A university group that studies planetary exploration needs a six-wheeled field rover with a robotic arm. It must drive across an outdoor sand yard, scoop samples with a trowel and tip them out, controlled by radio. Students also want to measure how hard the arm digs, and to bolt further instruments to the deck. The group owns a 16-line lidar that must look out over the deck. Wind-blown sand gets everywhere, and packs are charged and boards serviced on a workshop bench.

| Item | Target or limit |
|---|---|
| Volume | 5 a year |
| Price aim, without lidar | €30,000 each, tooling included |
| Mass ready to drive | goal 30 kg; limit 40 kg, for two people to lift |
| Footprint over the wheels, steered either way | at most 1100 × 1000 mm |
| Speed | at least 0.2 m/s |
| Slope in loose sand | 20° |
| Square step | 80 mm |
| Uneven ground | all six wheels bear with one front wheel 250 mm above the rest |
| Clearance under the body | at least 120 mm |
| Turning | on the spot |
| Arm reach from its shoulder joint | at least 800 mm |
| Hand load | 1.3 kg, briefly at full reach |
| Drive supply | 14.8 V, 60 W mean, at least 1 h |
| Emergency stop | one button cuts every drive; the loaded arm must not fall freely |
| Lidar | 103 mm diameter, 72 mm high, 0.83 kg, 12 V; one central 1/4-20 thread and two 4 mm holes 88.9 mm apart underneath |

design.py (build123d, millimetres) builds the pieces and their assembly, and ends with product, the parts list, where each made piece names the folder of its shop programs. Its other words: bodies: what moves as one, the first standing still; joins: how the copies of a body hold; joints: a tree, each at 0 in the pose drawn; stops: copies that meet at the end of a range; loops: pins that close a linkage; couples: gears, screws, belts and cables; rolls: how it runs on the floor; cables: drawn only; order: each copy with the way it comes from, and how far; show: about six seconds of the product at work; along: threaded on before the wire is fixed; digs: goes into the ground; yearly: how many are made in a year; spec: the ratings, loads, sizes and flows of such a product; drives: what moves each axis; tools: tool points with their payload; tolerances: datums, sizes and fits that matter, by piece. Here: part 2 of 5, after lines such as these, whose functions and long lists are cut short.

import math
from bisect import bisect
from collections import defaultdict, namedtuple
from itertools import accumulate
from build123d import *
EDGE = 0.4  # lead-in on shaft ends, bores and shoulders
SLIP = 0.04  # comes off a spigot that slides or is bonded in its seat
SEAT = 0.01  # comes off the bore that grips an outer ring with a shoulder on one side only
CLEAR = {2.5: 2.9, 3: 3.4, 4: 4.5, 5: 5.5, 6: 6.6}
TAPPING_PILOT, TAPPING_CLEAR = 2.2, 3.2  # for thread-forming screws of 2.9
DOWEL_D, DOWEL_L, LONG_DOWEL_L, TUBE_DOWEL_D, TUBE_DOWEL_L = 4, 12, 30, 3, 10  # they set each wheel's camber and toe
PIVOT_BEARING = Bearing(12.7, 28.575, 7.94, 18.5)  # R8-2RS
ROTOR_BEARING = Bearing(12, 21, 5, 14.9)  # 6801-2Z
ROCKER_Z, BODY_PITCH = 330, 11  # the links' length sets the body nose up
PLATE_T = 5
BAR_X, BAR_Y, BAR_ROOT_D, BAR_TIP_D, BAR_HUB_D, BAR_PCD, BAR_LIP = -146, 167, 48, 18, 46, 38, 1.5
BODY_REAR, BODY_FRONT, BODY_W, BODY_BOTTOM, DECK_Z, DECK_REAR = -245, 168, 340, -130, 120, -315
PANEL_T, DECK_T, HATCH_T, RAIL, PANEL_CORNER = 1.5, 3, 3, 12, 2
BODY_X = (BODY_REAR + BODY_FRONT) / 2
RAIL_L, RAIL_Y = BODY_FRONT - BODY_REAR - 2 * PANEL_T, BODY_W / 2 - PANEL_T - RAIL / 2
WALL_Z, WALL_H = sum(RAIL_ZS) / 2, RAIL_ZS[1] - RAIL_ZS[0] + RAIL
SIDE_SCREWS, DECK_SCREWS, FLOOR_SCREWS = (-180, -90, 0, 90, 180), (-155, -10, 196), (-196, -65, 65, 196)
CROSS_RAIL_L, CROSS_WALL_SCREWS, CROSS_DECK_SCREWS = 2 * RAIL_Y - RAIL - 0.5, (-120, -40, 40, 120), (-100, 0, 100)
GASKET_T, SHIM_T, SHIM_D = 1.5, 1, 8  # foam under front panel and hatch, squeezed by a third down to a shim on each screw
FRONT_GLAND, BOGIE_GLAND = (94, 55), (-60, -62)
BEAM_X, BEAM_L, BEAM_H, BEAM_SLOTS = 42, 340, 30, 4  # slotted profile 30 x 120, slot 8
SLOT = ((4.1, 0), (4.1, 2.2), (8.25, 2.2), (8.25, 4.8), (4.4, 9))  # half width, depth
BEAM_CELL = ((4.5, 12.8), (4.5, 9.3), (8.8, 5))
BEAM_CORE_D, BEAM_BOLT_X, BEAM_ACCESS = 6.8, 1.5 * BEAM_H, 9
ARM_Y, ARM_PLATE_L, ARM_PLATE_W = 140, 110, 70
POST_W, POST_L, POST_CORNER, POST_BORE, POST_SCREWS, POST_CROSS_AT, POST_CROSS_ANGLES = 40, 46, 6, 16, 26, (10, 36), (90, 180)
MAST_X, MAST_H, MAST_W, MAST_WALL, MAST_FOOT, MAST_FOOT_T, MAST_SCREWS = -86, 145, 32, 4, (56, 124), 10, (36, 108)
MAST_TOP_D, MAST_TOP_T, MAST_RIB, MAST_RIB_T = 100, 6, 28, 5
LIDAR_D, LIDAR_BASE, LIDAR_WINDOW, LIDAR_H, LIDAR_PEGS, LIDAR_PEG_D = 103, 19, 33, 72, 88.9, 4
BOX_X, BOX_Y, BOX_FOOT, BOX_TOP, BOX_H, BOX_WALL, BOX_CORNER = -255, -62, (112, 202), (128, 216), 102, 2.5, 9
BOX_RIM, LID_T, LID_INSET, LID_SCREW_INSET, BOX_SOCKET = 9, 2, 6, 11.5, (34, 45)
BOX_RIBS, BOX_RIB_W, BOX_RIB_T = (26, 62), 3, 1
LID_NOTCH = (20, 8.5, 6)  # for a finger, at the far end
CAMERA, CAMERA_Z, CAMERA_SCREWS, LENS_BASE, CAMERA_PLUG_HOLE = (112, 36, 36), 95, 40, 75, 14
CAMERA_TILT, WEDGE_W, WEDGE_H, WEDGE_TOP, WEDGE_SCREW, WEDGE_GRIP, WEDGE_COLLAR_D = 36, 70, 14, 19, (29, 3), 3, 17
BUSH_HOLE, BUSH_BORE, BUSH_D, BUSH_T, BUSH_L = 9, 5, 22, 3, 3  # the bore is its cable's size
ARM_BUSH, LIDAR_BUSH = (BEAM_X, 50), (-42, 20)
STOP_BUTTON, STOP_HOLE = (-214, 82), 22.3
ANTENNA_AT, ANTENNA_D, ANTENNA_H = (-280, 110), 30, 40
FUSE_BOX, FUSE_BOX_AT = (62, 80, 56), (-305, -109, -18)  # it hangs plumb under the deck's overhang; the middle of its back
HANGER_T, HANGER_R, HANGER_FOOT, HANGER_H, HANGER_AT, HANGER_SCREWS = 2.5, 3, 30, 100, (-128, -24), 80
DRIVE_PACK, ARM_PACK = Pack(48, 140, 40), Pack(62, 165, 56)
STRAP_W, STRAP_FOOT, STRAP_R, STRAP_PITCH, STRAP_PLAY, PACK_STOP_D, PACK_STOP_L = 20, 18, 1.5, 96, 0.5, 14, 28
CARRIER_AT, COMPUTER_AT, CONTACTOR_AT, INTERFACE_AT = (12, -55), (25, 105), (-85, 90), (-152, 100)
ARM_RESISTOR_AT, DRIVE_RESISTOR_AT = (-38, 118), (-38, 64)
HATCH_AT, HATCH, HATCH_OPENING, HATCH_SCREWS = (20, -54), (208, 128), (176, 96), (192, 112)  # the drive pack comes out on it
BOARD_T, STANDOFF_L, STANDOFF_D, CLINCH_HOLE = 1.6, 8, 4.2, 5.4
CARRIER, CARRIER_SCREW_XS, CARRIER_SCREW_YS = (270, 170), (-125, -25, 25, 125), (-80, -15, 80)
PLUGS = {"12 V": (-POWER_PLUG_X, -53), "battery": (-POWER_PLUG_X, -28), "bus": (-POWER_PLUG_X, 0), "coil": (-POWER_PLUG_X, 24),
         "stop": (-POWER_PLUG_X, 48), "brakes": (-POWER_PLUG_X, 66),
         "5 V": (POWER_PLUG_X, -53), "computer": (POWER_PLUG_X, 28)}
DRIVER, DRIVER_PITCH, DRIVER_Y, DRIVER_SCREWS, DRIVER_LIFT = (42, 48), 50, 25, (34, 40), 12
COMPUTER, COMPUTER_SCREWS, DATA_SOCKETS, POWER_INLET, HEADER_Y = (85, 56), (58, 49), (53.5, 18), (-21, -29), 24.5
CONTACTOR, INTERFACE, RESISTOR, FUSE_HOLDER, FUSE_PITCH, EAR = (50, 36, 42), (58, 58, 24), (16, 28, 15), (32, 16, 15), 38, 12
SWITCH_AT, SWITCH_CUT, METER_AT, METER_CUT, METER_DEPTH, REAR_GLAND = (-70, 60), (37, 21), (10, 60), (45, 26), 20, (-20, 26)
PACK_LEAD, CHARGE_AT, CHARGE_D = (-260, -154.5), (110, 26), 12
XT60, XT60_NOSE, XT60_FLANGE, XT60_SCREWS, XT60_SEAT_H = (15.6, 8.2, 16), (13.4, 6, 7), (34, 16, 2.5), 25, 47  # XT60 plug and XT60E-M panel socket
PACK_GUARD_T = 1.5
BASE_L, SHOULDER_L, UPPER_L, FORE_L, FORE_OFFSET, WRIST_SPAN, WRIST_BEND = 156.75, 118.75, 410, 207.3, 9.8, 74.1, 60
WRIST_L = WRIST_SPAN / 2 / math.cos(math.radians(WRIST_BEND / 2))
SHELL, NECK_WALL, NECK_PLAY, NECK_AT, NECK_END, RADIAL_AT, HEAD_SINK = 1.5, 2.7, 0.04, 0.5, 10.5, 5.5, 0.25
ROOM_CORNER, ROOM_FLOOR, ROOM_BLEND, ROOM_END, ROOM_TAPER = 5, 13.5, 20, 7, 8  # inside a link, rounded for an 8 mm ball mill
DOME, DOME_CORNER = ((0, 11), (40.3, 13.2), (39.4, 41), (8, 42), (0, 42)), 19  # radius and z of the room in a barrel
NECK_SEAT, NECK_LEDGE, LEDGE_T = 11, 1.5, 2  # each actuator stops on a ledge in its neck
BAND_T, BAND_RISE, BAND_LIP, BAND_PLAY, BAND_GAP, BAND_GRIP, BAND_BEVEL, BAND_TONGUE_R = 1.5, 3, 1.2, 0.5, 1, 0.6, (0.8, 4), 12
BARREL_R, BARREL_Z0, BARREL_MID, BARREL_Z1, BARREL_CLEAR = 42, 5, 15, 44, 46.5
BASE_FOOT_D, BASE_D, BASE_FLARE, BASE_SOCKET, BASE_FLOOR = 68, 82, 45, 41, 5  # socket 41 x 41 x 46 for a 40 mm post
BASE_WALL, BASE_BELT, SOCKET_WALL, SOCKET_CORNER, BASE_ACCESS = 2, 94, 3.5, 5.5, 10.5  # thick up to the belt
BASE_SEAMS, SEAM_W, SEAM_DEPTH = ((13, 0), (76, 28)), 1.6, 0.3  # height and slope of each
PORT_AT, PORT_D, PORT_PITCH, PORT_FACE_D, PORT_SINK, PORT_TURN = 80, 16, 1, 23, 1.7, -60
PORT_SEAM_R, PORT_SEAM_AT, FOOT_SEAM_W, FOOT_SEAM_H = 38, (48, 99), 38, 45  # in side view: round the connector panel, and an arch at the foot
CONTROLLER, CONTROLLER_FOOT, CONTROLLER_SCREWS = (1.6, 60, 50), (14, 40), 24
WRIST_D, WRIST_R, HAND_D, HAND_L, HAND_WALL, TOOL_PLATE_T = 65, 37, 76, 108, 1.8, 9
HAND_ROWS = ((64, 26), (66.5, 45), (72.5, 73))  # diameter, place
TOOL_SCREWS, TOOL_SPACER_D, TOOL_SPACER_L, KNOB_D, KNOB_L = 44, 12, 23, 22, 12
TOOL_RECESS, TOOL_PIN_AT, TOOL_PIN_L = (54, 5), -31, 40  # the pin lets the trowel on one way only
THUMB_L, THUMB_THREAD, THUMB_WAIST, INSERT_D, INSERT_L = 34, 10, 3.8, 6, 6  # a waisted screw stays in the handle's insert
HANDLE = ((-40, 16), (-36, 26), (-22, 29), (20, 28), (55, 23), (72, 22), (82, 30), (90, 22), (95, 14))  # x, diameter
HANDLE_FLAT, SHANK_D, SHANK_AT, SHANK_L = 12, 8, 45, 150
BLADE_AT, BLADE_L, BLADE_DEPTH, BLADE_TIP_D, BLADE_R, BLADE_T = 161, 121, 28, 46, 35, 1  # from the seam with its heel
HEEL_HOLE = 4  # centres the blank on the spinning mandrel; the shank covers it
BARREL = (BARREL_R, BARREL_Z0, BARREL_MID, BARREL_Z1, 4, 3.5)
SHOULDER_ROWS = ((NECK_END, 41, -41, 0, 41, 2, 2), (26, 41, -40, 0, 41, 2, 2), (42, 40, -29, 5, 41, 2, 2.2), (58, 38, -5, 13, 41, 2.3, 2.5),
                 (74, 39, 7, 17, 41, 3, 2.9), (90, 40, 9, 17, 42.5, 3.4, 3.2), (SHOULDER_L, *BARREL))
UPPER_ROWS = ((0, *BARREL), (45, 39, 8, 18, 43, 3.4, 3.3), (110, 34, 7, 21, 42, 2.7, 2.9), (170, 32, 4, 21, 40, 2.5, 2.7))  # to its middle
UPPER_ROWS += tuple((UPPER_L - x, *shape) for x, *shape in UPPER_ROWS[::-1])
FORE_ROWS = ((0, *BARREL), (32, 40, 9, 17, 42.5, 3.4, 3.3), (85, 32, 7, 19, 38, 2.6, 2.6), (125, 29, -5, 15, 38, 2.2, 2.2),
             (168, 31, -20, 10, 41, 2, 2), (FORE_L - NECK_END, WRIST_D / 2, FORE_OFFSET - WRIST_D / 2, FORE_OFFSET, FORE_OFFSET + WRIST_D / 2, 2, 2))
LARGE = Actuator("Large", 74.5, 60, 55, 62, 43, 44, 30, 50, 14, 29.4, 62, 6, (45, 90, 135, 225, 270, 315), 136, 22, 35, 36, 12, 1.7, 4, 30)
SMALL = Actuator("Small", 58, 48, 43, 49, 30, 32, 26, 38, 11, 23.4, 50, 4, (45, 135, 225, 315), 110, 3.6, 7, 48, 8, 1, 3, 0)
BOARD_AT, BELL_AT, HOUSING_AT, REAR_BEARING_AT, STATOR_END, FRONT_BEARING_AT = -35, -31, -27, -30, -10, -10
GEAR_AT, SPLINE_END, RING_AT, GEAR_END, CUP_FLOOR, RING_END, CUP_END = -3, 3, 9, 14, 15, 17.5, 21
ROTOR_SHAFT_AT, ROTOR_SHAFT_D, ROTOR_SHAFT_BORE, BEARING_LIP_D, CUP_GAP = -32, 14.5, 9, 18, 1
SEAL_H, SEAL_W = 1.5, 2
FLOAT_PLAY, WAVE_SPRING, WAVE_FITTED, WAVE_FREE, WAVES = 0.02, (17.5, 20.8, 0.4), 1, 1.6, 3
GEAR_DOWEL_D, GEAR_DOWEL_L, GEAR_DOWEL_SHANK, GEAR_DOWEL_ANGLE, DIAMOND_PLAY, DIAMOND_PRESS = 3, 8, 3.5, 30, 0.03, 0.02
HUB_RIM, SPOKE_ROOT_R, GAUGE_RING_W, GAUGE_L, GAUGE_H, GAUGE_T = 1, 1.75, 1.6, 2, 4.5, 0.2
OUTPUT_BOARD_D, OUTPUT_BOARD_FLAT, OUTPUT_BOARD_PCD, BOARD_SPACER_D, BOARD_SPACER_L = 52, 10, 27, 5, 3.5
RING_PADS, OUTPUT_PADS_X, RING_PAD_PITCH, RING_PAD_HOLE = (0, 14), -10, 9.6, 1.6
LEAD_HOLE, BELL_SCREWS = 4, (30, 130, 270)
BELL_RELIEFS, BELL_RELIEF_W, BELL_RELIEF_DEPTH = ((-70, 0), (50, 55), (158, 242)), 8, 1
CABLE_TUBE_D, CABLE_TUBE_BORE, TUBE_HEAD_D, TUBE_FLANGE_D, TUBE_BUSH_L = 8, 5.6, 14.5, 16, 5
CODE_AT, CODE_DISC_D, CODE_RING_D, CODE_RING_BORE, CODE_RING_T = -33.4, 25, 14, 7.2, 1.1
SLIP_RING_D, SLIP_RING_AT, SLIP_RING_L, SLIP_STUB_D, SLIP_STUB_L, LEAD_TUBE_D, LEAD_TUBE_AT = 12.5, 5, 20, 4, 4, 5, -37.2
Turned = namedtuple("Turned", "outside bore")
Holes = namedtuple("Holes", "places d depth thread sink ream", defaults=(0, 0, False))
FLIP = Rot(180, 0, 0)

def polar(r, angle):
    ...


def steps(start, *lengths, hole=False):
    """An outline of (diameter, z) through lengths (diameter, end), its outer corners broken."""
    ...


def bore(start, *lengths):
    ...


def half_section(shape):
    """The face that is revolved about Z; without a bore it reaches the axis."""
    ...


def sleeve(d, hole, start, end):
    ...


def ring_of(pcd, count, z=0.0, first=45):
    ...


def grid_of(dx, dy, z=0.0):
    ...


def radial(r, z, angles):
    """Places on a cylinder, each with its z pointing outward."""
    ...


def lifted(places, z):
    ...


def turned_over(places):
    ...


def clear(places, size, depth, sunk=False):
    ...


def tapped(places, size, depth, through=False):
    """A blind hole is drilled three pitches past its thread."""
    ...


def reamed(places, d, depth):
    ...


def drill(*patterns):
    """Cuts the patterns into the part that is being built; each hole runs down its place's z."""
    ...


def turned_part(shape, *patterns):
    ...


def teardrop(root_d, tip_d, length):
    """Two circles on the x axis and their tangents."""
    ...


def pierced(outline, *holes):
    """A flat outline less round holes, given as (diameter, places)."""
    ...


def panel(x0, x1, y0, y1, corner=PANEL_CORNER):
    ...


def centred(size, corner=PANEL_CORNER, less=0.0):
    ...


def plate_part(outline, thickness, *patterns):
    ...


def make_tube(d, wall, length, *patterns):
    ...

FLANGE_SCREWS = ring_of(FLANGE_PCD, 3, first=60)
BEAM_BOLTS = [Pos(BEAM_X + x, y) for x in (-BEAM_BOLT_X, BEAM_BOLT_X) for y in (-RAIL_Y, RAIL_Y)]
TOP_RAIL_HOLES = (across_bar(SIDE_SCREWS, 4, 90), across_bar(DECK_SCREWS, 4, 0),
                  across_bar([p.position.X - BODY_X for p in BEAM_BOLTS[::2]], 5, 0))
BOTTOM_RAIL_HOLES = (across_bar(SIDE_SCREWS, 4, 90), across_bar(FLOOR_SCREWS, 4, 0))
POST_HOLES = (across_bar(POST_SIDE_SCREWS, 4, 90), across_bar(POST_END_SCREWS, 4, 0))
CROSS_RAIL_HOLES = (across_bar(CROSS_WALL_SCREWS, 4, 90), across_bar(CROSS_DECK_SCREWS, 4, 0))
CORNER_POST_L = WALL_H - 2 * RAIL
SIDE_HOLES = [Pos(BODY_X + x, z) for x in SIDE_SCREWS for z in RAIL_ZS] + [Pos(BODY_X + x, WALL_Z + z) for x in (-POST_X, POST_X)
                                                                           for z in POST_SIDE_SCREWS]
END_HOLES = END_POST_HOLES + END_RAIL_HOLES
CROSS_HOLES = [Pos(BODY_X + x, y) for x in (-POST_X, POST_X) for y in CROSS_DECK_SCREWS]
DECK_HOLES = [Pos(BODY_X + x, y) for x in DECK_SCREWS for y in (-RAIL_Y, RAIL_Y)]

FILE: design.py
FLOOR_HOLES = [Pos(BODY_X + x, y) for x in FLOOR_SCREWS for y in (-RAIL_Y, RAIL_Y)]
WEDGE_HOLES = [Pos(way * WEDGE_SCREW[0], WEDGE_SCREW[1]) for way in (-1, 1)]
MAST_HOLES = [Pos(MAST_X, 0) * p for p in grid_of(*MAST_SCREWS)]
CARRIER_HOLES = [Pos(x, y) for x in CARRIER_SCREW_XS for y in CARRIER_SCREW_YS] + [Pos(CARRIER_SCREW_XS[0],
                                                                                       (PLUGS["coil"][1] + PLUGS["stop"][1]) / 2)]
DRIVERS = [Pos(k * DRIVER_PITCH, DRIVER_Y) for k in range(-2, 3)]
DRIVER_HOLES = grid_of(*DRIVER_SCREWS)[::3]


def strap_holes(pack):
    return grid_of(pack.width + STRAP_PLAY + 2 * PANEL_T + STRAP_FOOT + 4, STRAP_PITCH)


def ear_holes(unit):
    return [Pos(0, way * (unit[1] + EAR) / 2) for way in (-1, 1)]


def moved_to(point, places):
    return [Pos(*point) * place for place in places]


BOX_HOLES = moved_to((BOX_X, BOX_Y), strap_holes(ARM_PACK))
HANGER_HOLES = moved_to(HANGER_AT, ring_of(HANGER_SCREWS, 2, first=90))
FLOOR_STANDOFFS = moved_to(CARRIER_AT, CARRIER_HOLES) + moved_to(COMPUTER_AT, grid_of(*COMPUTER_SCREWS))
FLOOR_UNITS = (("Contactor", CONTACTOR_AT, CONTACTOR), ("Brake resistor", ARM_RESISTOR_AT, RESISTOR),
               ("Drive brake resistor", DRIVE_RESISTOR_AT, RESISTOR), ("Lidar interface", INTERFACE_AT, INTERFACE))
FLOOR_NUTS = [place for _, at, size in FLOOR_UNITS for place in moved_to(at, ear_holes(size))]
PACK_STOP = sleeve(PACK_STOP_D, CLEAR[5], 0, PACK_STOP_L)
PACK_STOPS = ring_of(DRIVE_PACK.length + STRAP_PLAY + PACK_STOP_D, 2, first=0)
HATCH_NUTS = [Rot(0, 0, 90) * p for p in strap_holes(DRIVE_PACK)]
HATCH_HOLES = grid_of(*HATCH_SCREWS) + ring_of(HATCH_SCREWS[1], 2, first=90)
REAR_NUTS = HANGER_HOLES + moved_to(HATCH_AT, HATCH_HOLES)


def bar_part(side, length, *patterns):
    with BuildPart() as part:
        Box(length, side, side)
        drill(*patterns)
    return part.part


def make_top_rail():
    return bar_part(RAIL, RAIL_L, *TOP_RAIL_HOLES)


def make_bottom_rail():
    return bar_part(RAIL, RAIL_L, *BOTTOM_RAIL_HOLES)


def make_cross_rail():
    return bar_part(RAIL, CROSS_RAIL_L, *CROSS_RAIL_HOLES)


def make_corner_post():
    return bar_part(RAIL, CORNER_POST_L, *POST_HOLES)


def side_outline():
    return pierced(panel(BODY_REAR, BODY_FRONT, WALL_Z - WALL_H / 2, WALL_Z + WALL_H / 2), (CLEAR[4], SIDE_HOLES),
                   (CLINCH_HOLE, FLANGE_SCREWS), (PIVOT_BEARING.bore + 0.8, [Pos()]), (20.4, [FRONT_GLAND, BOGIE_GLAND]))


def end_face(less=0.0):
    return Pos(0, WALL_Z) * centred((BODY_W - 2 * PANEL_T, WALL_H), less=less)


def end_blank():
    return pierced(end_face(), (CLEAR[4], END_HOLES))


def front_outline():
    return pierced(end_blank(), (TAPPING_CLEAR, moved_to((0, CAMERA_Z), WEDGE_HOLES)), (WEDGE_COLLAR_D + 0.4, [(0, CAMERA_Z)]))


def rear_outline():
    with BuildSketch() as sketch:
        add(pierced(end_blank(), (20.4, [REAR_GLAND]), (CHARGE_D + 0.4, [CHARGE_AT]), (CLINCH_HOLE, REAR_NUTS)))
        add(Pos(*HATCH_AT) * centred(HATCH_OPENING, 4), mode=Mode.SUBTRACT)
        for at, cut in ((SWITCH_AT, SWITCH_CUT), (METER_AT, METER_CUT)):
            with Locations(at):
                Rectangle(*cut, mode=Mode.SUBTRACT)
    return sketch.sketch


def hatch_outline():
    return pierced(centred(HATCH, 6), (CLEAR[4], HATCH_HOLES), (CLEAR[5], PACK_STOPS), (CLINCH_HOLE, HATCH_NUTS))


def gasket(outside, opening, screws):
    with BuildSketch() as sketch:
        add(pierced(outside, (SHIM_D, screws)))
        add(opening, mode=Mode.SUBTRACT)
    return sketch.sketch


def front_gasket_outline():
    return gasket(end_face(), end_face(RAIL), END_HOLES)


def hatch_gasket_outline():
    return gasket(centred(HATCH, 6), centred(HATCH_OPENING, 4), HATCH_HOLES)


def floor_outline():
    return pierced(panel(BODY_REAR, BODY_FRONT, -BODY_W / 2, BODY_W / 2), (CLEAR[4], FLOOR_HOLES + CROSS_HOLES),
                   (STANDOFF_D, FLOOR_STANDOFFS), (CLINCH_HOLE, FLOOR_NUTS))


DECK_NUTS = MAST_HOLES + BOX_HOLES + moved_to((BAR_X, 0), FLANGE_SCREWS)
UNDER_CASE, BESIDE_CASE = CROSS_HOLES[:2], CROSS_HOLES[2:]
DECK_SINKS = clear(lifted(UNDER_CASE, DECK_T), 4, DECK_T, sunk=True)


def deck_outline():
    return pierced(panel(DECK_REAR, BODY_FRONT, -BODY_W / 2, BODY_W / 2), (CLEAR[4], DECK_HOLES + BESIDE_CASE),
                   (CLEAR[5], BEAM_BOLTS), (CLINCH_HOLE, DECK_NUTS), (BUSH_HOLE, [ARM_BUSH, LIDAR_BUSH, PACK_LEAD]),
                   (STOP_HOLE, [STOP_BUTTON]), (PORT_D + 0.4, [ANTENNA_AT]))


def make_side_panel():
    return plate_part(side_outline(), PANEL_T)


def make_front_panel():
    return plate_part(front_outline(), PANEL_T)


def make_rear_panel():
    return plate_part(rear_outline(), PANEL_T)


def make_battery_hatch():
    return plate_part(hatch_outline(), HATCH_T)


def make_stop_post():
    return turned_part(PACK_STOP)


def make_front_gasket():
    return plate_part(front_gasket_outline(), GASKET_T)


def make_hatch_gasket():
    return plate_part(hatch_gasket_outline(), GASKET_T)


CAMERA_SEAT = Pos(0, 0, WEDGE_H) * Rot(CAMERA_TILT, 0, 0)
CAMERA_HOLES = [CAMERA_SEAT * p for p in turned_over(ring_of(CAMERA_SCREWS, 2, -WEDGE_GRIP, 0))]


def make_camera_wedge():
    """Tilts the camera to see from the trowel to the horizon. Its collar locates it, and lines the wall's hole for the lead."""
    low, high = (Vector(0, WEDGE_H) + polar(way * CAMERA[1] / 2, CAMERA_TILT) for way in (-1, 1))
    with BuildPart() as part:
        with BuildSketch(Plane.YZ):
            Polygon((low.X, 0), (WEDGE_TOP, 0), high, low, align=None)
        extrude(amount=WEDGE_W / 2, both=True)
        Cylinder(WEDGE_COLLAR_D / 2, 2 * PANEL_T, align=(Align.CENTER, Align.CENTER, Align.MAX))
        with Locations(*CAMERA_HOLES):  # room for the screws' heads
            Cylinder(3.2, 2 * WEDGE_H, align=(Align.CENTER, Align.CENTER, Align.MIN), mode=Mode.SUBTRACT)
        drill(clear(CAMERA_HOLES, 3, WEDGE_GRIP), Holes([Pos(0, 0, -2 * PANEL_T) * FLIP], CAMERA_PLUG_HOLE, 2 * WEDGE_H),
              Holes(turned_over(WEDGE_HOLES), TAPPING_PILOT, 10))
    return part.part


def make_floor():
    return plate_part(floor_outline(), PANEL_T)


def make_deck():
    return plate_part(deck_outline(), DECK_T, DECK_SINKS)


# The hanger lies in side view, with the rear wall at x = 0 and the box on z = 0
HANGER_BOX = Pos(FUSE_BOX_AT[0] - BODY_REAR, FUSE_BOX_AT[2] - HANGER_AT[1]) * Rot(0, 0, -BODY_PITCH)
HANGER_BEND = HANGER_R + HANGER_T


def hanger_plate():
    width, height = FUSE_BOX[0] / 2, FUSE_BOX[1] / 2 + EAR + 2
    ears = [(HANGER_BOX * Pos(x, y)).position for x, y in ((EAR, height), (-EAR, height), (-width, 0), (-EAR, -height), (EAR, -height))]
    with BuildSketch() as sketch:
        Polygon((-HANGER_BEND, HANGER_H / 2), (-HANGER_FOOT, HANGER_H / 2), *ears, (-HANGER_FOOT, -HANGER_H / 2), (-HANGER_BEND, -HANGER_H / 2), align=None)
        fillet(sketch.vertices().sort_by(Axis.X)[:-2], 6)
    return pierced(sketch.sketch, (CLINCH_HOLE, [HANGER_BOX * p for p in ear_holes(FUSE_BOX)]))


def hanger_foot():
    """In the flat, from the bend's end."""
    with BuildSketch() as sketch:
        Rectangle(HANGER_FOOT - HANGER_R, HANGER_H, align=(Align.MIN, Align.CENTER))
        fillet(sketch.vertices().group_by(Axis.X)[-1], 6)
    return pierced(sketch.sketch, (CLEAR[4], moved_to((FUSE_BOX_AT[1] - HANGER_AT[0] - HANGER_R, 0), ring_of(HANGER_SCREWS, 2, first=90))))


def make_box_hanger():
    with BuildPart() as part:
        extrude(hanger_plate(), HANGER_T, dir=(0, 0, -1))
        revolve(part.faces().sort_by(Axis.X)[-1], Axis((-HANGER_BEND, 0, HANGER_R), (0, -1, 0)), 90)
        extrude(Pos(0, 0, HANGER_R) * Rot(0, -90, 0) * hanger_foot(), HANGER_T, dir=(-1, 0, 0))
    return part.part


def strap_path(pack):
    """Corners of a strap's middle line, foot to foot, across and up."""
    side, top = (pack.width + STRAP_PLAY + PANEL_T) / 2, pack.height + PANEL_T / 2
    toe = side + PANEL_T / 2 + STRAP_FOOT
    return [(-toe, PANEL_T / 2), (-side, PANEL_T / 2), (-side, top), (side, top), (side, PANEL_T / 2), (toe, PANEL_T / 2)]


def make_strap(pack):
    with BuildPart() as part:
        with BuildLine():
            path = FilletPolyline([(x, 0, z) for x, z in strap_path(pack)], radius=STRAP_R + PANEL_T / 2)
        with BuildSketch(Plane(path @ 0, x_dir=(0, 1, 0), z_dir=(1, 0, 0))):
            Rectangle(STRAP_W, PANEL_T)
        sweep(path=path)
        drill(clear([Pos(p.position.X, 0, PANEL_T) for p in strap_holes(pack)[::2]], 4, PANEL_T))
    return part.part


def carrier_outline():
    return pierced(centred(CARRIER, 3), (3.2, CARRIER_HOLES + [d * p for d in DRIVERS for p in DRIVER_HOLES]))


def make_carrier_board():
    return plate_part(carrier_outline(), BOARD_T)


# ================================================================ deck fittings
BEAM_CORES = [BEAM_H * (k - (BEAM_SLOTS - 1) / 2) for k in range(BEAM_SLOTS)]
BEAM_FACE = Rot(-90, 0, 0) * Pos(-BEAM_X, 0, BEAM_H / 2)  # takes places on the deck to the beam's top
# Four screws go down through the beam into the top rails: on the right from the slots' floors, on the left through the arm's plate
BEAM_HOLES = (Holes([BEAM_FACE * Pos(*ARM_BUSH)], BUSH_HOLE, BEAM_H), Holes([BEAM_FACE * p for p in BEAM_BOLTS[::2]], BEAM_ACCESS, SLOT[3][1]),
              clear([BEAM_FACE * p for p in BEAM_BOLTS], 5, BEAM_H))
ARM_BOLTS = grid_of(2 * BEAM_BOLT_X, 2 * (RAIL_Y - ARM_Y))
ARM_PLATE_SINKS = clear(turned_over(grid_of(POST_SCREWS, POST_SCREWS)), 5, PLATE_T, sunk=True)
ARM_POST_HOLES = (Holes([Pos(0, 0, POST_L)], POST_BORE, POST_L), tapped(turned_over(grid_of(POST_SCREWS, POST_SCREWS)), 5, 12.5),
                  *[tapped(radial(POST_W / 2, z, POST_CROSS_ANGLES), 5, (POST_W - POST_BORE) / 2 + 1, through=True) for z in POST_CROSS_AT])
LID = (BOX_TOP[0] - 2 * LID_INSET, BOX_TOP[1] - 2 * LID_INSET)
LID_HOLES = grid_of(BOX_TOP[0] - 2 * LID_SCREW_INSET, BOX_TOP[1] - 2 * LID_SCREW_INSET)
BOX_SOCKET_AT = Pos(BOX_SOCKET[0], -BOX_TOP[1] / 2 + 2, BOX_SOCKET[1]) * Rot(90, 0, 0)
BOX_SOCKET_WALL = 6
XT60_SEAT = Pos(PACK_LEAD[0] - BOX_X, PACK_LEAD[1] - BOX_Y, XT60_SEAT_H)
XT60_HOLES = ring_of(XT60_SCREWS, 2, first=0)


def beam_section():
    with BuildSketch() as sketch:
        Rectangle(BEAM_SLOTS * BEAM_H, BEAM_H)
        mouths = [Pos(x, 0) * Rot(0, 0, a) for x in BEAM_CORES
                  for a in (0, 180)] + [Pos(BEAM_CORES[0], 0) * Rot(0, 0, 90), Pos(BEAM_CORES[-1], 0) * Rot(0, 0, -90)]
        with Locations(*mouths):
            Polygon(*[(-w, BEAM_H / 2 - z) for w, z in SLOT], *[(w, BEAM_H / 2 - z) for w, z in SLOT[::-1]], align=None, mode=Mode.SUBTRACT)
        with Locations(*[(x, 0) for x in BEAM_CORES]):
            Circle(BEAM_CORE_D / 2, mode=Mode.SUBTRACT)
        with Locations(*[(x + BEAM_H / 2, 0) for x in BEAM_CORES[:-1]]):
            right = [(x, -y) for x, y in BEAM_CELL] + list(BEAM_CELL[::-1])
            Polygon(*right, *[(-x, -y) for x, y in right], align=None, mode=Mode.SUBTRACT)
    return sketch.sketch


def make_arm_beam():
    with BuildPart() as part:
        extrude(beam_section(), BEAM_L / 2, both=True)
        drill(*BEAM_HOLES)
    return part.part


def arm_plate_outline():
    return pierced(centred((ARM_PLATE_L, ARM_PLATE_W), 6), (CLEAR[5], ARM_BOLTS))


def make_arm_plate():
    return plate_part(arm_plate_outline(), PLATE_T, ARM_PLATE_SINKS)


def make_arm_post():
    return plate_part(centred((POST_W, POST_W), POST_CORNER), POST_L, *ARM_POST_HOLES)


def make_mast():
    under = MAST_H - MAST_TOP_T
    with BuildPart() as part:
        extrude(pierced(centred(MAST_FOOT, 8), (CLEAR[4], grid_of(*MAST_SCREWS))), MAST_FOOT_T)
        extrude(centred((MAST_W, MAST_W), 5), under)
        with BuildSketch(Plane.XY.offset(under)):
            Circle(MAST_TOP_D / 2)
        extrude(amount=MAST_TOP_T)
        with BuildSketch(Plane.YZ):  # gussets to foot and top
            for z, way in ((MAST_FOOT_T, 1), (under, -1)):
                reach = way * (MAST_W / 2 + MAST_RIB)
                Polygon((-reach, z), (reach, z), (0, z + reach), align=None)
        extrude(amount=MAST_RIB_T / 2, both=True)
        extrude(centred((MAST_W, MAST_W), 2, MAST_WALL), under, mode=Mode.SUBTRACT)
        with Locations(*ring_of(LIDAR_PEGS, 2, MAST_H, 90)):  # the lidar's locating pegs, 88.9 apart
            Cylinder(LIDAR_PEG_D / 2 - 0.15, 8)
        drill(Holes([Pos(0, 0, MAST_H)], 6.8, MAST_TOP_T))  # 1/4-20 tripod screw
    return part.part


def make_battery_case():
    rim_at = BOX_H - BOX_RIM
    with BuildPart() as part:
        loft([centred(BOX_FOOT, BOX_CORNER), Pos(0, 0, rim_at) * centred(BOX_TOP, BOX_CORNER, 2)])
        extrude(Pos(0, 0, rim_at) * centred(BOX_TOP, BOX_CORNER - 3), BOX_RIM)
        for z in BOX_RIBS:
            size = [foot + (top - 4 - foot) * z / rim_at for foot, top in zip(BOX_FOOT, BOX_TOP)]
            extrude(Pos(0, 0, z) * centred(size, BOX_CORNER + BOX_RIB_T, -BOX_RIB_T), BOX_RIB_W / 2, both=True)
        loft([Pos(0, 0, BOX_WALL) * centred(BOX_FOOT, BOX_CORNER - BOX_WALL, BOX_WALL),
              Pos(0, 0, rim_at) * centred(BOX_TOP, BOX_CORNER - BOX_WALL, 2 + BOX_WALL)], mode=Mode.SUBTRACT)
        extrude(Pos(0, 0, rim_at) * centred(BOX_TOP, 20, LID_INSET + 4), BOX_RIM, mode=Mode.SUBTRACT)
        extrude(Pos(0, 0, BOX_H - LID_T) * centred(LID, 3, -0.3), LID_T, mode=Mode.SUBTRACT)
        with Locations((0, BOX_TOP[1] / 2, BOX_H)):
            Box(*LID_NOTCH, align=(Align.CENTER, Align.MAX, Align.MAX), mode=Mode.SUBTRACT)
        with Locations((0, 0, BOX_WALL)):  # ribs at the pack's ends
            with GridLocations(0, ARM_PACK.length + STRAP_PLAY + BOX_WALL, 1, 2):
                Box(ARM_PACK.width / 2, BOX_WALL, BOX_RIM, align=(Align.MIN, Align.CENTER, Align.MIN))
        with BuildSketch(Plane.YZ.offset(XT60_SEAT.position.X)):  # pedestal of the pack's socket, with a guard toward the pack
            wall, face, top = -BOX_FOOT[1] / 2, -(ARM_PACK.length + STRAP_PLAY) / 2, BOX_WALL + ARM_PACK.height
            Polygon((wall + 1, 0), (face, 0), (face, top), (face - PACK_GUARD_T, top), (face - PACK_GUARD_T, XT60_SEAT_H), (wall - 1, XT60_SEAT_H),
                    align=None)
        extrude(amount=XT60_FLANGE[0] / 2, both=True)
        extrude(XT60_SEAT * centred(XT60, 1, -0.4), BOX_WALL - XT60_SEAT_H, mode=Mode.SUBTRACT)
        with Locations(BOX_SOCKET_AT):  # flat seat of the outlet
            Cylinder(13, BOX_SOCKET_WALL, align=(Align.CENTER, Align.CENTER, Align.MAX))
        drill(Holes([BOX_SOCKET_AT], 16.4, BOX_SOCKET_WALL), clear([p * Pos(0, 0, BOX_WALL) for p in strap_holes(ARM_PACK)], 4, BOX_WALL),
              Holes([XT60_SEAT], BUSH_BORE + 1, XT60_SEAT_H), Holes([XT60_SEAT * p for p in XT60_HOLES], TAPPING_PILOT, 9),
              Holes([p * Pos(0, 0, BOX_H - LID_T) for p in LID_HOLES], TAPPING_PILOT, BOX_RIM))
    return part.part


def lid_outline():
    return pierced(centred(LID, 3), (TAPPING_CLEAR, LID_HOLES))


def make_case_lid():
    return plate_part(lid_outline(), LID_T)


# ================================================================ arm actuators
ROTOR_SHAFT = Turned(steps(ROTOR_SHAFT_AT, (ROTOR_BEARING.bore, REAR_BEARING_AT + ROTOR_BEARING.width), (ROTOR_SHAFT_D - SLIP, FRONT_BEARING_AT),
                           (ROTOR_BEARING.bore, SPLINE_END)),
                     bore(ROTOR_SHAFT_AT, (ROTOR_SHAFT_BORE, SPLINE_END)))

# The tube's head sits in the output bearing and holds the slip ring; its tail runs in a bush in the rotor shaft, and carries the code ring
CABLE_TUBE = Turned(steps(CODE_AT, (CODE_RING_BORE - SLIP / 2, CODE_AT + CODE_RING_T), (CABLE_TUBE_D - SLIP, SPLINE_END + 0.5),
                          (TUBE_HEAD_D - SLIP, RING_END), (TUBE_FLANGE_D, RING_END + 1.5)),
                    bore(CODE_AT, (CABLE_TUBE_BORE, SLIP_RING_AT), (SLIP_RING_D + SLIP, RING_END + 1.5)))
OUTPUT_BOARD_AT = CUP_END + BOARD_SPACER_L
OUTPUT_BOARD_HOLES = ring_of(OUTPUT_BOARD_PCD, 2, first=90)


def bell_screws(size, z):
    return turned_over([Pos(polar(size.pcd / 2, a)) * Pos(0, 0, z) for a in BELL_SCREWS])


def gear_screws(size, z):
    return ring_of(size.pcd, size.screws, z, 0)


def output_screws(size, z):
    """They leave room at 90 and 270 degrees for the screws of the output board."""
    return ring_of(size.output_pcd, size.screws, z, 90 - 180 / size.screws)


def gear_dowels(size, z):
    return ring_of(size.pcd, 2, z, GEAR_DOWEL_ANGLE)


def output_dowels(size, z):
    return ring_of(size.output_pcd, 2, z, size.dowel_at)


def housing(size):
    seat = FRONT_BEARING_AT + ROTOR_BEARING.width + WAVE_FITTED
    shape = Turned(steps(HOUSING_AT, (size.back_d, -NECK_SEAT), (size.d, -NECK_AT)),
                   bore(HOUSING_AT, (size.stator_d + SLIP, STATOR_END), (size.stator_d - 4, STATOR_END + 1),
                        (ROTOR_BEARING.d + FLOAT_PLAY, seat), (BEARING_LIP_D, GEAR_AT), (size.gear_d, -NECK_AT)))
    return (shape, tapped(gear_screws(size, GEAR_AT), 2.5, 6.5), tapped(bell_screws(size, HOUSING_AT), 2.5, 7.5),
            tapped(radial(size.d / 2, -RADIAL_AT, size.radial), 3, 4.5), reamed(gear_dowels(size, GEAR_AT), GEAR_DOWEL_D, GEAR_DOWEL_L / 2 + 1))


def motor_lead(size):
    return polar(size.stator_d / 2 - LEAD_HOLE, 90)


def end_bell(size):
    inside = REAR_BEARING_AT + ROTOR_BEARING.width
    shape = Turned(steps(BOARD_AT, (size.back_d, HOUSING_AT), (size.stator_d, inside)),
                   bore(BOARD_AT, (size.stator_d, BELL_AT), (BEARING_LIP_D, REAR_BEARING_AT), (ROTOR_BEARING.d - SEAT, inside)))
    leads = Holes([Pos(motor_lead(size)) * Pos(0, 0, inside)], LEAD_HOLE, inside - BELL_AT)
    return shape, clear(bell_screws(size, BOARD_AT), 2.5, HOUSING_AT - BOARD_AT), leads


def bell_reliefs(size):
    with BuildSketch() as sketch:
        for start, end in BELL_RELIEFS:
            SlotArc(Edge.make_circle(size.pcd / 2, start_angle=start, end_angle=end), BELL_RELIEF_W)
    return sketch.sketch


def spoke_ends(size):
    """The radii of the output cup's hub and rim."""
    return size.ring_d / 2 + HUB_RIM, (size.gear_d + CUP_GAP) / 2


def cup_windows(size, corner=SPOKE_ROOT_R):
    hub, rim = spoke_ends(size)
    with BuildSketch() as sketch:
        Circle(rim)
        Circle(hub, mode=Mode.SUBTRACT)
        with PolarLocations(rim, size.spokes):
            Rectangle(rim, size.spoke_w, mode=Mode.SUBTRACT)
        fillet(sketch.vertices(), corner)
    return sketch.sketch


def output_cup(size):
    inside = size.gear_d + CUP_GAP
    shape = Turned(steps(NECK_AT, (size.d, NECK_SEAT), (size.d - 2 * NECK_LEDGE - 0.8, CUP_END)),
                   bore(NECK_AT, (size.gear_d + 2 * SEAL_H, NECK_AT + SEAL_W), (inside, CUP_FLOOR), (size.ring_d, RING_END),
                        (TUBE_FLANGE_D + 0.4, CUP_END)))
    return (shape, clear(output_screws(size, CUP_END), 3, CUP_END - RING_END, sunk=True),
            tapped(radial(size.d / 2, RADIAL_AT, size.radial), 3, (size.d - inside) / 2 + 0.5, through=True),
            tapped([p * Pos(0, 0, CUP_END) for p in OUTPUT_BOARD_HOLES], 2.5, CUP_END - RING_END, through=True),
            reamed(output_dowels(size, CUP_END), size.dowel_d, CUP_END - RING_END))


def make_housing(size):
    return turned_part(*housing(size))


def make_end_bell(size):
    shape, *holes = end_bell(size)
    with BuildPart() as part:
        revolve(half_section(shape), Axis.Z)
        if size is SMALL:
            extrude(Pos(0, 0, BOARD_AT) * bell_reliefs(size), BELL_RELIEF_DEPTH, dir=(0, 0, 1), mode=Mode.SUBTRACT)
        drill(*holes)
    return part.part


def make_output_cup(size):
    shape, *holes = output_cup(size)
    with BuildPart() as part:
        revolve(half_section(shape), Axis.Z)
        extrude(cup_windows(size), CUP_END, dir=(0, 0, 1), mode=Mode.SUBTRACT)
        drill(*holes)
    return part.part


def make_rotor_shaft():
    return turned_part(ROTOR_SHAFT)


def make_cable_tube():
    return turned_part(CABLE_TUBE)


def make_lead_tube():
    """Soldered into the joint board, it holds the slip ring's rotor still and guards its leads."""
    return make_tube(LEAD_TUBE_D, (LEAD_TUBE_D - SLIP_STUB_D) / 2, SLIP_RING_AT - 0.2 - LEAD_TUBE_AT)


def joint_board_holes(size):
    """(diameter, places) as seen from the board's parts: its screws, the lead tube, and the slip ring's supply leads."""
    return ((2.7, [Pos(polar(size.pcd / 2, -a)) for a in BELL_SCREWS]), (LEAD_TUBE_D + 0.1, [Pos()]),
            (RING_PAD_HOLE, moved_to(RING_PADS, ring_of(RING_PAD_PITCH, 2, first=0))))


def output_board_outline():
    """The flat clears the next actuator in the wrist's bend."""
    with BuildSketch() as sketch:
        Circle(OUTPUT_BOARD_D / 2)
        split(bisect_by=Plane.YZ.offset(OUTPUT_BOARD_FLAT), keep=Keep.BOTTOM)
    return pierced(sketch.sketch, (2.7, OUTPUT_BOARD_HOLES), (SLIP_RING_D + 1, [Pos()]))


def make_output_board():
    return plate_part(pierced(output_board_outline(), (RING_PAD_HOLE, moved_to((OUTPUT_PADS_X, 0), ring_of(RING_PAD_PITCH, 2, first=90)))), BOARD_T)


def make_joint_board(size):
    return plate_part(pierced(Face(Wire.make_circle(size.board_d / 2)), *joint_board_holes(size)), BOARD_T)


def section(x, half, z0, mid, z1, below, above, corner=0.0):
    """The outline across x; fullness 2 is an ellipse, 4 nearly a rounded box. It nowhere bends tighter than corner."""
    edges, turns, count = [], [(math.cos(k * math.pi / 400), math.sin(k * math.pi / 400)) for k in range(401)], 24 if corner else 12
    raised = lambda value, power: math.copysign(abs(round(value, 9)) ** power, value)
    for high, power in ((z1 - mid, above), (z0 - mid, below)):
        wide, tall, fine = half - corner, high - math.copysign(corner, high), []
        for cos, sin in turns:
            out = math.atan2(raised(sin, 2 - 2 / power) / tall, raised(cos, 2 - 2 / power) / wide)
            fine.append((x, wide * raised(cos, 2 / power) + corner * math.cos(out), mid + tall * raised(sin, 2 / power) + corner * math.sin(out)))
        run = [0, *accumulate(map(math.dist, fine, fine[1:]))]
        spots = [(i := bisect(run, s := run[-1] * k / count) - 1, (s - run[i]) / (run[i + 1] - run[i])) for k in range(1, count)]
        points = [Vector(fine[0]), *(Vector(fine[i]) * (1 - share) + Vector(fine[i + 1]) * share for i, share in spots), Vector(fine[-1])]
        ways = [Vector(0, 0, math.copysign(run[-1] / count, way * high)) for way in (1, -1)]
        edges.append(Edge.make_spline(points, ways, parameters=list(range(count + 1)), scale=False))
    return Wire(edges)


def even(rows, count=30):
    """Rows at even steps, on curves that pass through the given ones and never overshoot them."""
    gaps = [math.hypot(b[0] - a[0], max(abs(v - u) for u, v in zip(a[1:5], b[1:5]))) for a, b in zip(rows, rows[1:])]
    rates = [[(v - u) / h for u, v in zip(a, b)] for a, b, h in zip(rows, rows[1:], gaps)]
    slopes = [rates[0], *([2 * p * q / (p + q) if p * q > 0 else 0 for p, q in zip(a, b)] for a, b in zip(rates, rates[1:])), rates[-1]]
    out = []
    for i in range(count):
        s, k = i * sum(gaps) / (count - 1), 0
        while k < len(gaps) - 1 and s > gaps[k]:
            s, k = s - gaps[k], k + 1
        t, h = s / gaps[k], gaps[k]
        out.append([(1 + 2 * t) * (1 - t) ** 2 * a + t * (1 - t) ** 2 * h * p + t * t * (3 - 2 * t) * b + t * t * (t - 1) * h * q
                    for a, b, p, q in zip(rows[k], rows[k + 1], slopes[k], slopes[k + 1])])
    return out


def inset(rows, wall):
    slope = lambda k, i: (rows[min(k + 1, len(rows) - 1)][i] - rows[max(k - 1, 0)][i]) / (rows[min(k + 1, len(rows) - 1)][0] - rows[max(k - 1, 0)][0])
    thick = lambda k, i: wall * math.hypot(1, slope(k, i))
    return [(r[0], r[1] - thick(k, 1), r[2] + thick(k, 2), r[3], r[4] - thick(k, 4), *r[5:]) for k, r in enumerate(rows)]


def crown(row, way):
    """Rows that close a link round its joint's axis, from that row outward."""
    x, half, z0, mid, z1, below, above = row
    outs = [(f, math.sqrt(1 - f * f)) for f in (0.99, 0.97, 0.93, 0.87, 0.8, 0.7, 0.6, 0.5, 0.4, 0.3, 0.2, 0.12)]
    return [(x + way * half * out, half * f, z0, mid, mid + (z1 - mid) * (1 - out ** above) ** (1 / above), below, 2 + (above - 2) * (0.4 + 0.6 * f))
            for f, out in outs]


def barrels(rows):
    return [row[0] for row in rows if row[1:] == BARREL]


def skin(rows):
    """A link's outer body, which closes round each barrel."""
    first, last = (crown(row, way) if row[1:] == BARREL else [] for row, way in ((rows[0], -1), (rows[-1], 1)))
    return Solid.make_loft([section(*row) for row in even([*first[::-1], *rows, *last], 12 * len(barrels(rows)) + 36)])


def passage(rows):
    """The room along a link. It rises over the band and runs into each barrel's dome, and tapers into any other neck."""
    fade, inner = lambda distance: (1 + math.cos(math.pi * min(max(distance / ROOM_BLEND, 0), 1))) / 2, []
    for x, half, z0, mid, z1, below, above in inset(even(rows, 40), SHELL):
        near = min(abs(x - joint) for joint in barrels(rows))
        lift = fade(near - BARREL_CLEAR) * (ROOM_FLOOR - max(z0, BARREL_Z0 + SHELL))
        rise = max(lift, z0 + lift + ROOM_CORNER + 3 - mid)  # of the widest line, which then draws in to keep the wall
        inner.append((x, half - 2.5 * fade(near) - rise / 16, z0 + lift, mid + rise, z1 - fade(near / 2), below, above - rise / 14))
    for way, end in ((1, rows[0]), (-1, rows[-1])):
        if end[1:] != BARREL:
            (_, half, z0, mid, z1, *fullness), face, less = end, end[0] - way * NECK_END, SHELL + ROOM_TAPER
            inner = sorted([(face + way * ROOM_END, half - less, z0 + less, mid, z1 - less, *fullness),
                            *[row for row in inner if abs(row[0] - face) > ROOM_BLEND]])
    return Solid.make_loft([section(*row, ROOM_CORNER) for row in even(inner, 24 + round((rows[-1][0] - rows[0][0]) / ROOM_BLEND))])


def dome():
    """The room in a barrel, over the back of its actuator."""
    with BuildPart() as part:
        with BuildSketch(Plane.YZ) as sketch:
            Polygon(*DOME, align=None)
            for corner, radius in zip(DOME[1:], (ROOM_CORNER, DOME_CORNER)):
                fillet(sketch.vertices().sort_by_distance(corner)[0], radius)
        revolve(axis=Axis.Z)
    return part.part


def neck_d(size):
    return size.d + NECK_PLAY + 2 * NECK_WALL


def neck_screws(size, z=RADIAL_AT):
    return radial(neck_d(size) / 2 - HEAD_SINK, z, size.radial)


def cylinder(d, z0, z1):
    return Solid.make_cylinder(d / 2, z1 - z0, Plane.XY.offset(z0))


# A neck is (size, place), with z pointing into the link.
WRIST_END = Pos(0, 0, WRIST_L) * Rot(0, WRIST_BEND, 0) * Pos(0, 0, WRIST_L)
BASE_NECKS = ((LARGE, Pos(0, 0, BASE_L) * FLIP),)
SHOULDER_NECKS = ((LARGE, Pos(SHOULDER_L, 0, 0)), (LARGE, Rot(0, 90, 0)))
UPPER_NECKS = ((LARGE, Pos()), (LARGE, Pos(UPPER_L, 0, 0)))
FORE_NECKS = ((LARGE, Pos()), (SMALL, Pos(FORE_L, 0, FORE_OFFSET) * Rot(0, -90, 0)))
WRIST_NECKS = ((SMALL, Pos()), (SMALL, WRIST_END * FLIP))


def neck_holes(size, place):
    return clear([place * p for p in neck_screws(size)], 3, NECK_WALL + 0.5, sunk=True)


def add_necks(necks):
    for size, place in necks:
        add(place * cylinder(neck_d(size), NECK_AT, NECK_SEAT + LEDGE_T))


def bore_necks(necks):
    """Each neck slips over an actuator as far as its ledge, and takes its radial screws."""
    for size, place in necks:
        d, ledge = size.d + NECK_PLAY, size.d - 2 * NECK_LEDGE
        seat = Turned([(d + 2 * EDGE, NECK_AT), (d, NECK_AT + EDGE), (d, NECK_SEAT), (ledge, NECK_SEAT), (ledge, NECK_SEAT + LEDGE_T + 1)], None)
        add(place * Solid.revolve(half_section(seat), 360, Axis.Z), mode=Mode.SUBTRACT)
        drill(neck_holes(size, place))


def link_body(rows, necks):
    """Each barrel is cut back for the band and the next link."""
    with BuildPart() as part:
        add(skin(rows))
        with Locations(*[(x, 0, NECK_END) for x in barrels(rows)]):
            Cylinder(BARREL_CLEAR, BARREL_Z1, align=(Align.CENTER, Align.CENTER, Align.MAX), mode=Mode.SUBTRACT)
        add_necks(necks)
    return part.part


def link_room(rows):
    with BuildPart() as part:
        add(passage(rows))
        with Locations(*[(x, 0) for x in barrels(rows)]):
            add(dome())
    return part.part


def wrist_bend(d, start):
    with BuildPart() as part:
        with BuildLine():
            path = FilletPolyline((0, 0, start), (0, 0, WRIST_L), (WRIST_END * Pos(0, 0, -start)).position, radius=WRIST_R)
        with BuildSketch(Plane.XY.offset(start)):
            Circle(d / 2)
        sweep(path=path)
    return part.part


def wrist_body():
    with BuildPart() as part:
        add(wrist_bend(WRIST_D, NECK_END))
        add_necks(WRIST_NECKS)
    return part.part


def wrist_room():
    with BuildPart() as part:
        add(wrist_bend(WRIST_D - 2 * SHELL, NECK_SEAT + LEDGE_T))
        fillet(part.faces().filter_by(GeomType.PLANE).edges(), ROOM_CORNER)
    return part.part


def link_half(body, room, necks, side=1):
    """The half on that side of y = 0. Two are TIG welded, the seam is dressed flush, and then the necks are bored."""
    with BuildPart() as part:
        add(body)
        add(room, mode=Mode.SUBTRACT)
        bore_necks(necks)
        split(bisect_by=Plane.ZX, keep=Keep.TOP if side > 0 else Keep.BOTTOM)
    return part.part


def make_shoulder_half(side):
    return link_half(link_body(SHOULDER_ROWS, SHOULDER_NECKS), link_room(SHOULDER_ROWS), SHOULDER_NECKS, side)


def make_upper_link_half():
    return link_half(link_body(UPPER_ROWS, UPPER_NECKS), link_room(UPPER_ROWS), UPPER_NECKS)


def make_forearm_half(side):
    return link_half(link_body(FORE_ROWS, FORE_NECKS), link_room(FORE_ROWS), FORE_NECKS, side)


def make_wrist_link_half():
    return link_half(wrist_body(), wrist_room(), WRIST_NECKS)


PORT = Rot(0, 0, PORT_TURN) * Pos(BASE_D / 2 - PORT_SINK, 0, PORT_AT) * Rot(0, 90, 0)
PORT_WALL = 5
POST_OFF = (BASE_SOCKET - POST_W) / 2  # two rows of two screws draw the post into one corner of the socket
BASE_SCREWS = moved_to((-POST_OFF, POST_OFF), [p for z in POST_CROSS_AT for p in radial(POST_W / 2 + SOCKET_WALL, z, POST_CROSS_ANGLES)])
CONTROLLER_AT = Rot(0, 0, PORT_TURN) * Pos(-6, 0, POST_L + BASE_FLOOR)
CONTROLLER_HOLES = [Pos(-CONTROLLER_FOOT[0] / 2 - 1, way * CONTROLLER_SCREWS / 2) for way in (-1, 1)]
CONTROLLER_TAPS = tapped([CONTROLLER_AT * p for p in CONTROLLER_HOLES], 3, BASE_FLOOR, through=True)
BASE_BORE, BASE_LEDGE = LARGE.d - 2 * NECK_LEDGE, BASE_L - NECK_SEAT - LEDGE_T


def controller_foot():
    return panel(CONTROLLER[0] / 2 - CONTROLLER_FOOT[0], CONTROLLER[0] / 2, -CONTROLLER_FOOT[1] / 2, CONTROLLER_FOOT[1] / 2)


def base_body(less, top):
    """The base's round outline, so much smaller in radius."""
    r, foot = BASE_D / 2 - less, BASE_FOOT_D / 2 - less
    with BuildPart() as part:
        with BuildSketch(Plane.XZ):
            with BuildLine():
                Polyline((foot, 0), (0, 0), (0, top), (r, top), (r, BASE_FLARE))
                TangentArc((r, BASE_FLARE), (foot, 0), tangent=(0, -1))
            make_face()
        revolve(axis=Axis.Z)
    return part.part


def make_arm_base():
    top = BASE_L - NECK_END
    with BuildPart() as seams:
        with Locations(*[Pos(0, 0, z) * Rot(0, 0, PORT_TURN) * Rot(0, slope, 0) for z, slope in BASE_SEAMS]):
            Box(2 * BASE_D, 2 * BASE_D, SEAM_W)
        with BuildSketch(Plane.XZ.rotated((0, 0, PORT_TURN))):
            with Locations(PORT_SEAM_AT):
                Circle(PORT_SEAM_R + SEAM_W / 2)
                Circle(PORT_SEAM_R - SEAM_W / 2, mode=Mode.SUBTRACT)
            SlotOverall(2 * FOOT_SEAM_H + SEAM_W, FOOT_SEAM_W + SEAM_W, 90)
            SlotOverall(2 * FOOT_SEAM_H - SEAM_W, FOOT_SEAM_W - SEAM_W, 90, mode=Mode.SUBTRACT)
        extrude(amount=BASE_D, both=True)
        add(base_body(SEAM_DEPTH, top), mode=Mode.SUBTRACT)
    with BuildPart() as part:
        add(base_body(0, top))
        add(seams.solids(), mode=Mode.SUBTRACT)
        add_necks(BASE_NECKS)
        add([cylinder(BASE_BORE, POST_L + BASE_FLOOR, BASE_BELT), cylinder(BASE_D - 2 * BASE_WALL, BASE_BELT, BASE_LEDGE)], mode=Mode.SUBTRACT)
        bore_necks(BASE_NECKS)
        extrude(centred((BASE_SOCKET, BASE_SOCKET), SOCKET_CORNER), POST_L, mode=Mode.SUBTRACT)
        for d, places in ((PORT_FACE_D, [PORT]), (BASE_ACCESS, BASE_SCREWS)):  # spot faces for the connector and the post's screws
            with Locations(*places):
                Cylinder(d / 2, BASE_D / 2, align=(Align.CENTER, Align.CENTER, Align.MIN), mode=Mode.SUBTRACT)
        drill(Holes([PORT], PORT_D, PORT_WALL), clear(BASE_SCREWS, 5, SOCKET_WALL), CONTROLLER_TAPS)
    return part.part


def make_band(size):
    """Springs over a joint's screws; it grips the fixed neck and clears the turning one."""
    neck, out, end = neck_d(size), neck_d(size) + 2 * BAND_RISE, NECK_END - BAND_PLAY
    hollow, (drop, bevel) = out - 2 * BAND_T, BAND_BEVEL
    shape = Turned([(out - 2 * drop, -end), (out, bevel - end), (out, end - bevel), (out - 2 * drop, end)],
                   [(neck - BAND_GRIP, -end), (neck - BAND_GRIP, BAND_LIP - end), (hollow, BAND_LIP - end), (hollow, end - BAND_LIP),
                    (neck + 1, end - BAND_LIP), (neck + 1, end)])
    with BuildPart() as part:
        revolve(half_section(shape), Axis.Z)
        with BuildSketch(Plane.YZ):  # the ends meet in a round tongue
            with Locations((-BAND_TONGUE_R, 0)):
                Circle(BAND_TONGUE_R + BAND_GAP / 2)
                Circle(BAND_TONGUE_R - BAND_GAP / 2, mode=Mode.SUBTRACT)
            Rectangle(2 * BAND_TONGUE_R, 2 * NECK_END, mode=Mode.INTERSECT)
        extrude(amount=-out, mode=Mode.SUBTRACT)
    return part.part


# ================================================================ hand and trowel
TOOL_PLATE_D = HAND_D - 2 * NECK_WALL - NECK_PLAY
TOOL_FLOOR = TOOL_RECESS[1]
TOOL_PLATE = Turned(steps(0, (TOOL_PLATE_D, TOOL_PLATE_T)), [(TOOL_RECESS[0], 0), TOOL_RECESS, (0, TOOL_FLOOR), (0, TOOL_PLATE_T)])
TOOL_BOLTS = ring_of(TOOL_SCREWS, 2, first=0)
TOOL_PLATE_HOLES = (clear(turned_over(ring_of(TOOL_SCREWS, 2, TOOL_FLOOR, 0)), 5, TOOL_PLATE_T - TOOL_FLOOR),
                    tapped(radial(TOOL_PLATE_D / 2, TOOL_PLATE_T / 2, SMALL.radial), 3, 4.5),
                    reamed([Pos(TOOL_PIN_AT, 0, TOOL_PLATE_T)], DOWEL_D, TOOL_PLATE_T))
HAND_HOLES = (clear(radial(HAND_D / 2 - HEAD_SINK, HAND_L - TOOL_PLATE_T / 2, SMALL.radial), 3, NECK_WALL + 0.5, sunk=True), neck_holes(SMALL, Pos()))
HAND_FLANK = ((neck_d(SMALL), NECK_SEAT + LEDGE_T), *HAND_ROWS, (HAND_D, HAND_L - TOOL_PLATE_T))
HAND_ROOM = [(d - 2 * HAND_WALL, z) for d, z in HAND_FLANK[:-1]]
HAND_NECK = Turned(steps(NECK_AT, (neck_d(SMALL), NECK_SEAT))[:2],
                   bore(NECK_AT, (SMALL.d + NECK_PLAY, NECK_SEAT), (SMALL.d - 2 * NECK_LEDGE, NECK_SEAT + LEDGE_T)))
HAND_RIM = Turned(steps(0, (HAND_D, HAND_L))[2:], bore(0, (HAND_ROOM[-1][0], HAND_L - TOOL_PLATE_T), (HAND_D - 2 * NECK_WALL, HAND_L))[2:])
TOOL_SPACER = sleeve(TOOL_SPACER_D, None, 0, TOOL_SPACER_L)
TOOL_SPACER_HOLE = tapped([Pos(0, 0, TOOL_SPACER_L)], 5, TOOL_SPACER_L, through=True)


def hand_curves():
    """The flank and the room inside it, as radius and z."""
    flank, room = ([Vector(d / 2, z) for d, z in rows] for rows in (HAND_FLANK, HAND_ROOM))
    return Edge.make_spline(flank, [Vector(0, 1), Vector(0, 1)]), Edge.make_spline(room)


def make_hand():
    with BuildPart() as part:
        with BuildSketch(Plane.XZ):
            with BuildLine():
                add(hand_curves())
                for end in ((HAND_FLANK[0], *HAND_NECK.outside[::-1], *HAND_NECK.bore, HAND_ROOM[0]),
                            (HAND_FLANK[-1], *HAND_RIM.outside, *HAND_RIM.bore[::-1], HAND_ROOM[-1])):
                    Polyline([(d / 2, z) for d, z in end])
            make_face()
        revolve(axis=Axis.Z)
        drill(*HAND_HOLES)
    return part.part


def make_tool_plate():
    return turned_part(TOOL_PLATE, *TOOL_PLATE_HOLES)


def make_tool_spacer():
    return turned_part(TOOL_SPACER, TOOL_SPACER_HOLE)


def make_trowel_handle():
    with BuildPart() as part:
        with BuildSketch():
            with BuildLine():
                flank = Spline([(x, d / 2) for x, d in HANDLE])
                Polyline(flank @ 0, (HANDLE[0][0], 0), (HANDLE[-1][0], 0), flank @ 1)
            make_face()
        revolve(axis=Axis.X)
        seats = [p * Pos(0, 0, HANDLE_FLAT) for p in TOOL_BOLTS]
        with Locations(Pos(0, 0, HANDLE_FLAT), FLIP * Pos(0, 0, HANDLE_FLAT)):
            Box(2 * TOOL_SCREWS + 2 * TOOL_SPACER_D, 4 * HANDLE_FLAT, HANDLE_FLAT, align=(Align.CENTER, Align.CENTER, Align.MIN), mode=Mode.SUBTRACT)
        drill(clear(seats, 5, 2 * HANDLE_FLAT), Holes([Pos(HANDLE[-1][0], 0, 0) * Rot(0, 90, 0)], SHANK_D + 0.3, HANDLE[-1][0] - SHANK_AT),
              Holes(turned_over([p * Pos(0, 0, -HANDLE_FLAT) for p in TOOL_BOLTS]), INSERT_D, INSERT_L + 1),
              Holes([Pos(TOOL_PIN_AT, 0, HANDLE_FLAT)], CLEAR[DOWEL_D], TOOL_PIN_L - TOOL_PLATE_T - TOOL_SPACER_L + 1, sink=DOWEL_D + 2))
    return part.part


def make_trowel_shank():
    with BuildPart() as part:
        Cylinder(SHANK_D / 2, SHANK_L, align=(Align.CENTER, Align.CENTER, Align.MIN))
    return part.part


BLADE_W = (2 * BLADE_R + BLADE_T) * math.acos(1 - BLADE_DEPTH / BLADE_R)  # in the flat


def blade_outline():
    """In the flat, from the seam at x = 0."""
    with BuildSketch() as sketch:
        add(teardrop(BLADE_W, BLADE_TIP_D, BLADE_L - BLADE_TIP_D / 2))
        split(bisect_by=Plane.YZ)
    return sketch.sketch


def make_trowel_heel():
    """Half a spun bowl, which closes the trough behind."""
    with BuildPart() as part:
        with BuildSketch(Plane.YZ):
            with BuildLine():
                inside, outside = (CenterArc((0, BLADE_R), r, -90, math.degrees(BLADE_W / (2 * BLADE_R + BLADE_T))) for r in (BLADE_R, BLADE_R + BLADE_T))
                for end in (0, 1):
                    Line(inside @ end, outside @ end)
            make_face()
        revolve(axis=Axis.Z, revolution_arc=180)
        Cylinder(HEEL_HOLE / 2, 4 * BLADE_T, mode=Mode.SUBTRACT)
    return part.part


def make_trowel_blade():
    """Rolled to a trough about x; its hollow face touches z = 0."""
    mid = BLADE_R + BLADE_T / 2
    rolled = lambda p: (p.X, BLADE_R * math.sin(p.Y / mid))
    rims = [Edge.make_spline([rolled(edge @ (k / 16)) for k in range(17)]) for edge in blade_outline().edges()]
    trough = Face.extrude(Edge.make_three_point_arc((-1, -BLADE_R, BLADE_R), (-1, 0, 0), (-1, BLADE_R, BLADE_R)), (BLADE_L + 2, 0, 0))
    hollow = trough.intersect(Solid.extrude(Pos(0, 0, -1) * Face(Wire(rims)), (0, 0, BLADE_R))).faces()[0]
    with BuildPart() as part:
        thicken(hollow, BLADE_T, normal_override=(0, 0, -1))
    return part.part
